**What and for whom**
- A claw gripper for the pull stud: it sits on the end of the drawbar in a small machining centre's spindle and holds the tool in its 30 taper.
- Sold as a wear part by a specialist maker, through dealers, to service fitters. 2,000 a year.

**What it must do**
- Hold tools of up to 3 kg with a drawbar pull of 4 kN, and bear 8 kN in a proof test.
- Run at up to 24,000 rpm.
- Open by itself in any spindle position.
- On release, let the stud out and push the tool at least 0.5 mm out of the taper.
- Pass the 6 bar air blast that cleans the taper, through a bore of at least 3.5 mm.
- Last 500,000 tool changes in coolant mist and fine chips, greased only at assembly.
- Recover after the drawbar has closed without a tool.

**What it must fit** (clamped; distances ahead of the drawbar's end face)
- Drawbar: M12 x 1.75 thread, 27 mm deep; stroke 5 mm.
- Stud MAS 403 P30T-I: 45 degree shoulder, its 11 mm rim at 36.7 mm; head 5 mm long; neck 7 mm; collar 16.5 mm across, 13 mm beyond the rim.
- Spindle: 22.5 mm guide bore, 30 degree lead-in, 20 mm clamping bore 3 mm long with its front edge at 46.5 ± 0.3 mm, then a 45 degree ramp to 26 mm.
- The taper's small end is 17.6 mm, so drawbar and gripper go in from behind.

**Service and price**
- Fitted with ordinary hand tools.
- Dealer list price about 180 EUR; works cost no more than 60 EUR.

---

**What the spindle leaves open**

A 3 kg tool weighs 30 N, so the drawbar's 4 kN sizes everything. The 8 kN proof pull covers a second case too: a working pull carried by only half the jaws.

The spindle fixes the closed shape. Something must fill the 20 mm bore at the tips, run inside the 22.5 mm bore behind, and catch a shoulder that is only 2 mm wide. On release it has 5 mm of stroke in which to open past an 11 mm head and then push the stud.

The simplest claw is a slit sleeve whose fingers flex. Its lips must move out at least 1.5 mm. With fingers 30 mm long and a 2.3 mm wall, bending alone gives 3 x 210,000 x 2.3 x 1.5 / (2 x 30²), about 1,200 MPa at every tool change, before any pull. That won't last 500,000 changes, so the jaws are loose and rock on a holder.

Three jaws would mean fewer pieces. But a third of a sleeve has its lip corners about 52 degrees from its middle, against 37 for a quarter, and that costs some 0.5 mm of opening. With the clamping bore at its forward limit there isn't that much to spare, so there are four, at 1 kN each.

**Hanging four jaws so that they share the pull**

Pivot pins could carry the load, but each cross hole has its own position error, and one jaw would then pull before the others. Instead each jaw has an inward hook that lies in the holder's neck and pulls on the flat back of its head. Both faces are turned and ground about the spindle's axis. They overlap by about 1.65 mm, which gives 13 mm² a jaw after the slits: 1,000 / 13 = 77 MPa.

The jaw rocks on the head's rounded rim, 16 mm across. Under load, it is the spindle that keeps the hook in. The heel rim is 22.45 mm across in the 22.5 mm guide bore, while the hook reaches 2.7 mm behind the rim. This matters at speed: a jaw of 9.5 g with its centre 7 mm out pushes outward with about 420 N at 24,000 rpm, far more than a light spring can hold.

At the tip, a lip with the stud's own 45 degree angle bears on the shoulder. Its projected area is 7.5 mm² a jaw, so the pressure is 1,000 / 7.5 = 133 MPa. The shoulder also wedges the jaw outward, with up to 1 kN if there is no friction. A land 19.95 mm across takes most of that to the clamping bore.

The weakest section is the root of the lip, where the wall is about 2.3 mm. I estimate 570 MPa there at the working pull, 1,130 at proof and 800 at full speed, against a yield of some 1,500 MPa. All three need testing.

**Opening, and getting the stud out**

One garter spring round the heels opens all four jaws, because it squeezes them behind the fulcrum. It pulls with 2.4 N on open jaws and 3 N on closed ones. On an open jaw that is 1.41 x 2.4 = 3.4 N inward on a 4 mm arm, about 14 N mm. The jaw's own weight needs about 1 N mm, so the spindle may point anywhere.

Free, the jaws lean out 8 degrees until their heels rest on the 10 mm neck, and the lips stand about 14 mm apart. In the spindle the ramp stops them earlier, at 11.6 to 11.9 mm.

The shank tapers at 8 degrees, because the opened jaw must still lie inside the 20 mm bore at that point; a straight shank would jam there. The gap between two heels closes by about 1.6 mm as the jaws open, so a parallel 0.8 mm slit would clash. The slits therefore widen from 0.8 mm near the tip by 1.5 degrees a flank, and slots 4.8 mm wide give the heels more room.

The holder's nose pushes the tool out. It stands 4.2 mm short of the clamped stud, so the last 0.8 mm of the stroke frees the taper. An adjustable push piece would be one more part to set and to work loose. A low boss on the flange, 0.5 mm behind the closed heels, pushes the jaws forward.

Loose jaws could also creep round the holder and bunch. A 1.5 mm spring pin stands in each gap, which is about 2.2 mm wide there.

**The holder as a screw**

The stem is M12, 24 mm long, and a 21 mm flange seats on the drawbar. A 4 mm passage carries the air. The thread relief, 9.4 mm across, is the weakest section: 57 mm², or 140 MPa at 8 kN, with the tightening load on top. A socket in the nose takes a 5 mm hexagon key, which reaches it between the open lips.

**Steel and machining at 60 EUR**

Holder and jaws are 42CrMo4. Hot-work steel H13 is the obvious choice for jaws, but it costs more, and its strength when hot buys nothing in a cool spindle. The price of my choice is that the jaws are tempered at 200 °C, so their titanium nitride must go on below that.

At 2,000 a year both are cut from bar, as dies or moulds would still leave every working face to be ground. The holder is turned from quenched and tempered bar, drilled and broached. Only its head is induction hardened, so the thread stays tough.

Four jaws are turned as one sleeve. Wire erosion after hardening would part them neatly but slowly. A saw parts them soft, and after hardening they are ground together in their closed position. That grinding corrects the distortion and makes all four lips and hooks meet their faces together. It also means that jaws are replaced as a set. The roots of lip, hook and head are rounded to 0.5 mm. The pins and the stainless garter spring are bought.

**Assembly and service**

Grease the neck and press the pins into the head. Lay each jaw in from the side, between two pins. Then stretch the spring over a cone and pass it over the flange and heels into its grooves.

At the machine, the fitter draws the drawbar out from behind, screws the gripper in with thread locker, pinches the tips together and slides it back. The nose stops a jaw that is pinched too far before the tips can touch.

**Check against the brief**

- Pull of 4 kN, 3 kg tool: bearing pressures are 77 and 133 MPa; the lip root's 570 MPa is to be tested.
- Proof at 8 kN: to be tested on every gripper, closed on a master stud in a ring gauge.
- 24,000 rpm: to be tested.
- Opens in any position: met, with over ten times the moment of a jaw's own weight.
- Letting the stud out: to be tested. The lips leave 11.6 mm for an 11 mm head, and I estimate 11.2 if the clamping bore sits 0.3 mm forward. The mouths pass a sharp-edged collar by only about 0.1 mm, also an estimate. Both need trying with real studs.
- Push-out of 0.5 mm: 0.8 by nominal sizes. That leaves 0.3 mm for errors in holder, jaw, stud and stroke together; to be tested.
- Air: met, 4 mm at the narrowest against 3.5.
- 500,000 changes in coolant and chips: to be tested, with the lip root as the likely place to crack.
- Closing empty: the rounded tips should ride up the 30 degree lead-in; to be tested.
- Fit: met. The 24 mm stem suits the 27 mm thread, and flange and heels, 21 and 22.45 mm across, pass the 22.5 mm guide bore. The lips meet the stud's rim at 4 + 2.5 + 30.2 = 36.7 mm. The land begins at 44.8 mm, so 1.4 mm of it bears even with the clamping bore's front edge at 46.2.
- Hand tools: one hexagon key fits, but this isn't shown yet. The tightening torque must be worked out, and whether a 5 mm key bears it and can break the thread locker when the gripper is replaced.
- Cost: not costed; a costing must show the 60 EUR before release. One sleeve for four jaws, sawn slits, 42CrMo4 and bought pins and spring serve it.

design.py (build123d, millimetres) builds the pieces and their assembly, and ends with product, the parts list, where each made piece names the folder of its shop programs. Its other words: bodies: what moves as one, the first standing still; joins: how the copies of a body hold; joints: a tree, each at 0 in the pose drawn; holds_by: the pair that keeps a setting, or hand, or load; flexible: thin and springy; stops: copies that meet at the end of a range; order: each copy with the way it comes from, and how far; show: about six seconds of the product at work; stands: false if it is held, hung or bolted down; mounted: what a wall, door or bench holds; spins: how it spins; bends: pressed aside as the other moves; part_of: the larger machine; yearly: how many are made in a year; spec: the ratings, loads, sizes and flows of such a product; tools: tool points with their payload.

FILE: design.py
"""Four-petal pull stud gripper for a BT30 spindle: 45 degree stud, external thread.

The drawbar pulls the holder, the holder's head pulls the jaws by their hooks, and their lips pull the stud. The spindle's
bore closes the jaws on the way in; the garter spring squeezes their heels behind the fulcrum, and so opens them again.
The four jaws are turned and ground about one axis, just as they stand when closed, so hook, lip, land and heel bed all round.
The flange is wider than the small end of a 30 taper, so the gripper goes into the spindle from behind, on its drawbar.
"""
from math import asin, ceil, degrees, radians, tan

from build123d import *


JAWS = 4
ROOT_R = 0.5  # loaded inside corners
EDGE_R = 0.4
LEAD_IN = 0.3
CARBIDE_POINT, HSS_POINT = 140, 118  # floors of drilled holes

# Pull stud MAS 403 P30T-I. From the rim of its shoulder, the head runs 5 one way, and a neck of 7 runs 13 the other way to a collar of 16.5
STUD_HEAD_D, STUD_HEAD_L, STUD_ANGLE = 11, 5, 45

# The spindle that it suits, from behind: a guide bore, a 30 degree lead-in that closes the tips, a clamping bore 3 long, a 45 degree ramp to 26.
# Clamped on a tool, the clamping bore's front edge is 42.5 ahead of the flange (within 0.3), and the lands lie in it
GUIDE_BORE, CLAMP_BORE, BORE_PLAY = 22.5, 20, 0.05
STROKE, KNOCK_OUT = 5, 0.8  # of the drawbar; its last part pushes the tool out of the taper

# Jaw: a quarter of the closed sleeve; z runs toward the tool, from the heel
JAW_L, JAW_Z = 40.5, 2.5  # its length, and how far the heel stands from the flange
HEEL_D, HEEL_L, HEEL_SLOPE_L = GUIDE_BORE - BORE_PLAY, 1.6, 1  # under load this rim lies flat in the guide bore, which keeps the hook in
HEEL_SLOT, HEEL_SLOT_L, HEEL_SLOT_R = 4.8, 6.2, 1  # lets the heels draw together
GROOVE_Z, GROOVE_D, GROOVE_R = 4.5, 18.4, 1.5
HOLE_D, HOLE_Z, HOLE_MOUTH_D = 1.5, 15, 1.7  # takes no piece; the jaw can hang by it for coating
BODY_D, BODY_TAPER = 20.5, 2
KNEE_Z, KNEE_R, TAPER = 18.5, 30, 8
RAMP, RAMP_ROOT_R, RAMP_CREST_R = 50, 1, 0.6
LAND_D, LAND_Z, TIP_R = CLAMP_BORE - BORE_PLAY, 38, 0.5
LIP_D, MOUTH_Z, MOUTH = 8, 37, 53  # the lips leave 8 clear when closed, 11.6 to 11.9 when released in the spindle, and 14 when free
GRIP_Z = 30.2
STUD_ROOM_D, BORE_TAPER = 11.6, 2.5  # room and lip both widen toward the heel
RECESS_Z, ROOM_Z = 17, 19  # the recess for the holder's head narrows to the room for the stud's
HOOK_D, HOOK_BACK_D, HOOK_L = 10.6, 12.2, 7.2  # it reaches 2.7 behind the head and bears on a flat 1.6 wide
SLIT, SLIT_TAPER = 0.8, 1.5
BEVEL, BEVEL_Z = 15, 37.8

# Holder: z runs toward the tool, from the front of the flange
THREAD_D, THREAD_PITCH, THREAD_ANGLE = 12, 1.75, 60  # ISO 965 M12 6g, right hand, into the drawbar with thread locker
CREST_D, CORE_D, CORE_FLAT = 11.85, 9.8, 0.3
STEM_L, STEM_CHAMFER = 24, 1.1
RELIEF_D, RELIEF_L = 9.4, 3.5  # thread undercut
FLANGE_D, FLANGE_T, FLANGE_ROUND = 21, 4, 0.7
BOSS_D, BOSS_H = 15, 2  # pushes the jaws on the release stroke
NECK_D = 10  # the heels rest on it when the jaws are open
HEAD_Z = JAW_Z + HOOK_L  # flat back of the head, where the hooks pull
RIM_D, RIM_ROUND, RIM_SLOPE = 16, 0.6, 15  # the jaws' fulcrum
RECESS_D = RIM_D + BORE_PLAY  # in the jaws
HEAD_D, HEAD_END_Z = 14.8, 18.5
NOSE_D, NOSE_CHAMFER = 12.15, 0.5  # stops a jaw that overruns
NOSE_Z = JAW_Z + GRIP_Z - STUD_HEAD_L - (STROKE - KNOCK_OUT)  # strikes the stud near the end of the stroke
AIR_D = 4  # passage for the air blast that cleans the taper
SOCKET_AF, SOCKET_DEPTH = 5.1, 6.5  # for a 5 mm key ISO 2936; it leaves a face for the stud's chamfered end
SOCKET_PILOT_D, SOCKET_PILOT_DEPTH, SOCKET_MOUTH_D = 5.2, 7, 6

# Spring pins ISO 8752: one stands in each gap, so that the jaws can't creep round and bunch
PIN_D, PIN_WALL, PIN_CHAMFER, PIN_SLOT = 1.5, 0.3, 0.35, 0.18  # as fitted; free, it is 1.75 across
PIN_Z, PIN_TOP = 14.4, 9.5
PIN_L = 6  # pressed to the floor of its hole
PIN_DEPTH = HEAD_D / 2 - PIN_TOP + PIN_L

# Each jaw rocks about a tangent that lies under the crown of the rim, level with the inner corners of its hook
OPEN = 8  # degrees that it leans outward when free
OVERRUN = 0.6  # and inward, pressed by hand until it meets the nose
PIVOT_R = 4.8
PIVOT = (PIVOT_R, 0, HEAD_Z + RIM_ROUND)

# Garter spring: close wound and 48 long when free, 59 as fitted and 62 on closed jaws, where it pulls with 2.4 and 3 N
COIL_D, WIRE_D, COILS = 1.4, 0.28, 172
COIL_STEPS = 8  # points a turn

REST_TILT, REST_HEIGHT = 3.3, 10.68
LYING = Pos(0, 0, REST_HEIGHT) * Rot(0, REST_TILT - 90, 0)


def slope(angle):
    return tan(radians(angle))


def around(k):
    """Turns the XZ plane into the middle of jaw k."""
    return Rot(0, 0, (k + 0.5) * 360 / JAWS)


def jaw_place(k, lean=OPEN):
    return around(k) * Pos(PIVOT) * Rot(0, lean, 0) * Pos(PIVOT).inverse() * Pos(0, 0, JAW_Z) * around(0).inverse()


def body_radius(z):
    """Of the jaw's back, between heel and knee."""
    return BODY_D / 2 - (z - HEEL_L - HEEL_SLOPE_L) * slope(BODY_TAPER)


def flank(z):
    """Half the width of a slit."""
    return SLIT / 2 + (BEVEL_Z - z) * slope(SLIT_TAPER)


def hole_place(k):
    """On the back of quarter k of the sleeve, looking outward."""
    return around(k) * Pos(body_radius(HOLE_Z), 0, HOLE_Z) * Rot(0, 90, 0)


def pin_place(k, radius=PIN_TOP):
    """In gap k, looking outward."""
    return Rot(0, 0, k * 360 / JAWS) * Pos(radius, 0, PIN_Z) * Rot(0, 90, 0)


def half_section(corners):
    """A closed outline through named corners (radius, z); a third number rounds that corner."""
    with BuildSketch() as section:
        with BuildLine():
            Polyline(*[corner[:2] for corner in corners.values()], close=True)
        make_face()
        for r, z, size in (corner for corner in corners.values() if len(corner) == 3):
            fillet(section.vertices().sort_by_distance((r, z, 0))[0], size)
    return Plane.XZ * section.sketch


def holder_corners():
    """Outside from the stem to the nose, and back through the passage."""
    end, stem, relief = -FLANGE_T - STEM_L, CREST_D / 2, RELIEF_D / 2
    neck, head, nose = NECK_D / 2, HEAD_D / 2, NOSE_D / 2
    pilot, air, floor = SOCKET_PILOT_D / 2, AIR_D / 2, NOSE_Z - SOCKET_PILOT_DEPTH
    rim = RIM_D / 2 + RIM_ROUND * (slope(45 + RIM_SLOPE / 2) - 1)  # before it is rounded
    return {
        "stem end": (stem - STEM_CHAMFER, end),
        "thread start": (stem, end + STEM_CHAMFER),
        "thread end": (stem, -FLANGE_T - RELIEF_L),
        "relief": (relief, -FLANGE_T - RELIEF_L + stem - relief),
        "seat root": (relief, -FLANGE_T, ROOT_R),
        "flange back": (FLANGE_D / 2, -FLANGE_T, FLANGE_ROUND),
        "flange front": (FLANGE_D / 2, 0, FLANGE_ROUND),
        "boss root": (BOSS_D / 2, 0, ROOT_R),
        "boss": (BOSS_D / 2, BOSS_H, LEAD_IN),
        "neck root": (neck, BOSS_H, ROOT_R),
        "head root": (neck, HEAD_Z, ROOT_R),
        "rim": (rim, HEAD_Z, RIM_ROUND),
        "rim foot": (head, HEAD_Z + (rim - head) / slope(RIM_SLOPE)),
        "head end": (head, HEAD_END_Z),
        "nose root": (nose, HEAD_END_Z + head - nose, ROOT_R),
        "nose": (nose, NOSE_Z - NOSE_CHAMFER),
        "nose face": (nose - NOSE_CHAMFER, NOSE_Z),
        "socket mouth": (SOCKET_MOUTH_D / 2, NOSE_Z),
        "socket": (pilot, NOSE_Z - SOCKET_MOUTH_D / 2 + pilot),
        "socket floor": (pilot, floor),
        "passage": (air, floor - (pilot - air) / slope(CARBIDE_POINT / 2)),
        "passage end": (air, end + LEAD_IN),
        "passage mouth": (air + LEAD_IN, end),
    }


def thread_turn():
    """One turn of the stem's coarse groove, from z = 0."""
    core, over = CORE_D / 2, THREAD_D / 2
    half = CORE_FLAT / 2 + (over - core) * slope(THREAD_ANGLE / 2)
    with BuildPart() as groove:
        with BuildLine():
            Helix(THREAD_PITCH, THREAD_PITCH, core)
        with BuildSketch(Plane.XZ):
            Polygon((core, -CORE_FLAT / 2), (over, -half), (over, half), (core, CORE_FLAT / 2), align=None)
        sweep(is_frenet=True)
    return groove.part


def make_holder():
    turn = thread_turn()
    with BuildPart() as holder:
        revolve(half_section(holder_corners()), Axis.Z)
        for k in range(-1, ceil((STEM_L - RELIEF_L / 2) / THREAD_PITCH)):
            with Locations((0, 0, -FLANGE_T - STEM_L + k * THREAD_PITCH)):
                add(turn, mode=Mode.SUBTRACT)
        with BuildSketch(Plane.XY.offset(NOSE_Z)):
            RegularPolygon(SOCKET_AF / 2, 6, major_radius=False)
        extrude(amount=-SOCKET_DEPTH, mode=Mode.SUBTRACT)
        with Locations(*[pin_place(k, HEAD_D / 2) for k in range(JAWS)]):
            CounterSinkHole(PIN_D / 2, PIN_D / 2 + LEAD_IN, PIN_DEPTH, 90)
            with Locations(Pos(0, 0, -PIN_DEPTH) * Rot(180, 0, 0)):
                Cone(PIN_D / 2, 0, PIN_D / 2 / slope(HSS_POINT / 2), align=(Align.CENTER, Align.CENTER, Align.MIN), mode=Mode.SUBTRACT)
    return holder.part


def jaw_corners():
    """Outside from the heel to the tip, and back along the inside."""
    knee, land, head = body_radius(KNEE_Z), LAND_D / 2, STUD_HEAD_D / 2
    lip, room, recess, hook = LIP_D / 2, STUD_ROOM_D / 2, RECESS_D / 2, HOOK_D / 2
    root_z = (knee + KNEE_Z * slope(TAPER) - land + LAND_Z * slope(RAMP)) / (slope(TAPER) + slope(RAMP))
    shoulder = lambda z: head - (z - GRIP_Z) * slope(STUD_ANGLE)  # the stud's own cone
    lip_z = GRIP_Z + (shoulder(GRIP_Z) - lip - (MOUTH_Z - GRIP_Z) * slope(BORE_TAPER)) / (slope(STUD_ANGLE) - slope(BORE_TAPER))
    lip_root_z = GRIP_Z - (room - head) / slope(STUD_ANGLE)
    return {
        "heel": (HEEL_D / 2, 0, EDGE_R),
        "heel rim": (HEEL_D / 2, HEEL_L, EDGE_R),
        "heel foot": (BODY_D / 2, HEEL_L + HEEL_SLOPE_L, ROOT_R),
        "knee": (knee, KNEE_Z, KNEE_R),
        "ramp root": (knee - (root_z - KNEE_Z) * slope(TAPER), root_z, RAMP_ROOT_R),
        "land": (land, LAND_Z, RAMP_CREST_R),
        "tip": (land, JAW_L, TIP_R),
        "mouth": (lip + (JAW_L - MOUTH_Z) * slope(MOUTH), JAW_L),
        "lip front": (lip, MOUTH_Z, TIP_R),
        "lip": (shoulder(lip_z), lip_z, EDGE_R),
        "lip root": (room, lip_root_z, ROOT_R),
        "room": (room + (lip_root_z - ROOM_Z) * slope(BORE_TAPER), ROOM_Z),
        "recess": (recess, RECESS_Z, ROOT_R),
        "hook root": (recess, HOOK_L, ROOT_R),
        "hook": (hook, HOOK_L, EDGE_R),
        "hook back": (HOOK_BACK_D / 2, 0, LEAD_IN),
    }


def make_jaw():
    with BuildPart() as jaw:
        revolve(half_section(jaw_corners()), Axis.Z, 360 / JAWS)
        with Locations((0, 0, GROOVE_Z)):
            Torus(GROOVE_D / 2 + GROOVE_R, GROOVE_R, rotation=(0, 0, 180), mode=Mode.SUBTRACT)
        # Each flank loses half a slit with the bevel at the tip, and half a heel slot
        with BuildSketch(Plane.XZ, Plane.YZ):
            Polygon((0, 0), (flank(0), 0), (flank(BEVEL_Z), BEVEL_Z), (flank(BEVEL_Z) + (JAW_L - BEVEL_Z) * slope(BEVEL), JAW_L), (0, JAW_L), align=None)
            RectangleRounded(HEEL_SLOT, 2 * HEEL_SLOT_L, HEEL_SLOT_R)
        extrude(amount=HEEL_D, both=True, mode=Mode.SUBTRACT)
        with Locations(hole_place(0)):
            CounterSinkHole(HOLE_D / 2, HOLE_MOUTH_D / 2, BODY_D / 2, 90)
    return jaw.part


def make_spring_pin():
    with BuildPart() as pin:
        with Locations((0, 0, -PIN_L / 2)):
            Cylinder(PIN_D / 2, PIN_L)
            chamfer(pin.edges().filter_by(GeomType.CIRCLE), PIN_CHAMFER, PIN_WALL / 2)
            Cylinder(PIN_D / 2 - PIN_WALL, PIN_L, mode=Mode.SUBTRACT)
        with Locations((PIN_D / 2, 0, -PIN_L / 2)):
            Box(PIN_D, PIN_SLOT, PIN_L, mode=Mode.SUBTRACT)
    return pin.part


def make_garter_spring():
    """As stretched: it follows the four grooves, and runs straight across the gaps."""
    seat = (GROOVE_D + COIL_D) / 2
    gap = degrees(asin(HEEL_SLOT / GROOVE_D))
    on_jaw = [Rot(0, 0, angle) * Pos(seat, 0, GROOVE_Z) for angle in (gap, 180 / JAWS, 360 / JAWS - gap)]
    arcs = [[(jaw_place(k) * spot).position for spot in on_jaw] for k in range(JAWS)]
    with BuildLine() as ring:
        for arc, following in zip(arcs, arcs[1:] + arcs[:1]):
            ThreePointArc(*arc)
            Line(arc[-1], following[0])
    centre_line, points = ring.wire(), []
    for i in range(COILS * COIL_STEPS):
        along = i / COILS / COIL_STEPS
        frame = Plane(centre_line @ along, z_dir=(0, 0, 1), x_dir=(centre_line % along).cross(Vector(0, 0, 1)))
        points.append((Location(frame) * Rot(0, 360 * i / COIL_STEPS, 0) * Pos((COIL_D - WIRE_D) / 2, 0, 0)).position)
    with BuildPart() as spring:
        with BuildLine() as wire:
            Spline(points)
        path = Wire([wire.edge().trim(k / COILS, (k + 1) / COILS) for k in range(COILS)])
        with BuildSketch(Plane(path @ 0, z_dir=path % 0)):
            Circle(WIRE_D / 2)
        sweep(path=path, is_frenet=True)
    return spring.part


if __name__ == "__main__":
    jaw, pin = make_jaw(), make_spring_pin()
    assembly = Compound(children=[
        LYING * make_holder(),  # Holder-1
        *[LYING * jaw_place(k) * jaw for k in range(JAWS)],  # Jaw
        *[LYING * pin_place(k) * pin for k in range(JAWS)],  # Spring pin
        LYING * make_garter_spring(),  # Garter spring-1
    ])

JAW_COPIES = {f"jaw {k + 1}": f"Jaw-{k + 1}" for k in range(JAWS)}
PIN_COPIES = [f"Spring pin-{k + 1}" for k in range(JAWS)]
SWING = OPEN + OVERRUN
PULL = 4000  # newtons, from the drawbar's disc springs
GRIP = around(0) * Pos(STUD_HEAD_D / 2, 0, GRIP_Z)  # where the stud bears on a jaw


def point(place):
    return list((LYING * place).position)


def way(place, axis=Axis.Z):
    return list(axis.located(LYING * place).direction)


TO_TOOL, TO_DRAWBAR = way(Pos()), way(Rot(180, 0, 0))

# It has no drives, cables or boards. The drawbar's stroke is no joint here, since drawbar and spindle are the machine's
product = {
    "name": "BT30 four-petal pull stud gripper, 45 degrees, M12",
    "yearly": 2000,
    "part_of": "machining centre spindle with automatic tool change",
    "pieces": {
        "Holder": {"folder": "holder", "material": "alloy steel 42CrMo4", "finish": "satin grey steel",
                   "threads": [{"male": True, "d": THREAD_D, "pitch": THREAD_PITCH, "from": [0, 0, -FLANGE_T - STEM_L], "to": [0, 0, -FLANGE_T - RELIEF_L]}]},
        "Jaw": {"folder": "jaw", "material": "alloy steel 42CrMo4", "finish": "#d6a520 titanium nitride on polished steel"},
        "Spring pin": {"bought": "slotted spring pin ISO 8752 1.5 x 6, heavy duty, 1.58 kN", "material": "spring steel", "finish": "oiled spring steel",
                       "grams": 0.05, "flexible": True},
        "Garter spring": {"bought": "garter spring, coil 1.4, wire 0.28, 14 inside when free", "material": "stainless spring steel 301", "finish": "stainless steel",
                          "grams": 0.3, "flexible": True},
    },
    "bodies": {"holder": ["Holder-1", *PIN_COPIES, "Garter spring-1"], **{body: [copy] for body, copy in JAW_COPIES.items()}},
    "joins": [[copy, "Holder-1", "press"] for copy in PIN_COPIES],
    # A jaw has no pin: it rocks on the rim. The garter spring holds it open, and the spindle's bore holds it closed
    "joints": [{"name": body, "type": "hinge", "on": "holder", "moves": body, "at": point(around(k) * Pos(PIVOT)), "axis": way(around(k) * Rot(90, 0, 0)),
                "range": [0, SWING], "holds_by": ["Garter spring-1", copy]} for k, (body, copy) in enumerate(JAW_COPIES.items())],
    "stops": [{"joint": body, "at": angle, "between": [copy, "Holder-1"]} for body, copy in JAW_COPIES.items() for angle in (0, SWING)],
    "bends": [["Garter spring-1", copy] for copy in JAW_COPIES.values()],
    "spins": {"axis": TO_TOOL, "at": point(Pos())},  # the machine's spindle turns it
    "order": [
        {"put": ["Holder-1"]},
        *[{"put": [copy], "from": way(pin_place(k)), "travel": 10} for k, copy in enumerate(PIN_COPIES)],
        *[{"put": [copy], "from": way(around(k), Axis.X), "travel": 15} for k, copy in enumerate(JAW_COPIES.values())],
        {"put": ["Garter spring-1"], "from": TO_DRAWBAR, "travel": 40},  # stretched over a cone that covers the flange
    ],
    "show": [
        {"move": dict.fromkeys(JAW_COPIES, OPEN), "seconds": 1.5},  # clamp
        {"move": {"spin": 720}, "seconds": 3},  # run
        {"move": dict.fromkeys(JAW_COPIES, 0), "seconds": 1.5},  # release
    ],
    "stands": False,
    "mounted": ["Holder-1"],
    "tools": [{"on": "Holder-1", "at": point(Pos(0, 0, JAW_Z + GRIP_Z)), "payload_kg": 3}],
    "spec": {
        "size": [72, None, None],
        "grams": 90,
        "mates": [["Holder-1", "M12"]],
        "loads": [{"on": copy, "newtons": PULL / JAWS, "way": TO_TOOL, "at": point(jaw_place(k) * GRIP)} for k, copy in enumerate(JAW_COPIES.values())],
        "flows": [{"of": "air", "bar": 6, "in": point(Pos(0, 0, 1 - FLANGE_T - STEM_L)), "out": point(Pos(0, 0, NOSE_Z - 1)), "bore": AIR_D - 0.5}],
    },
}
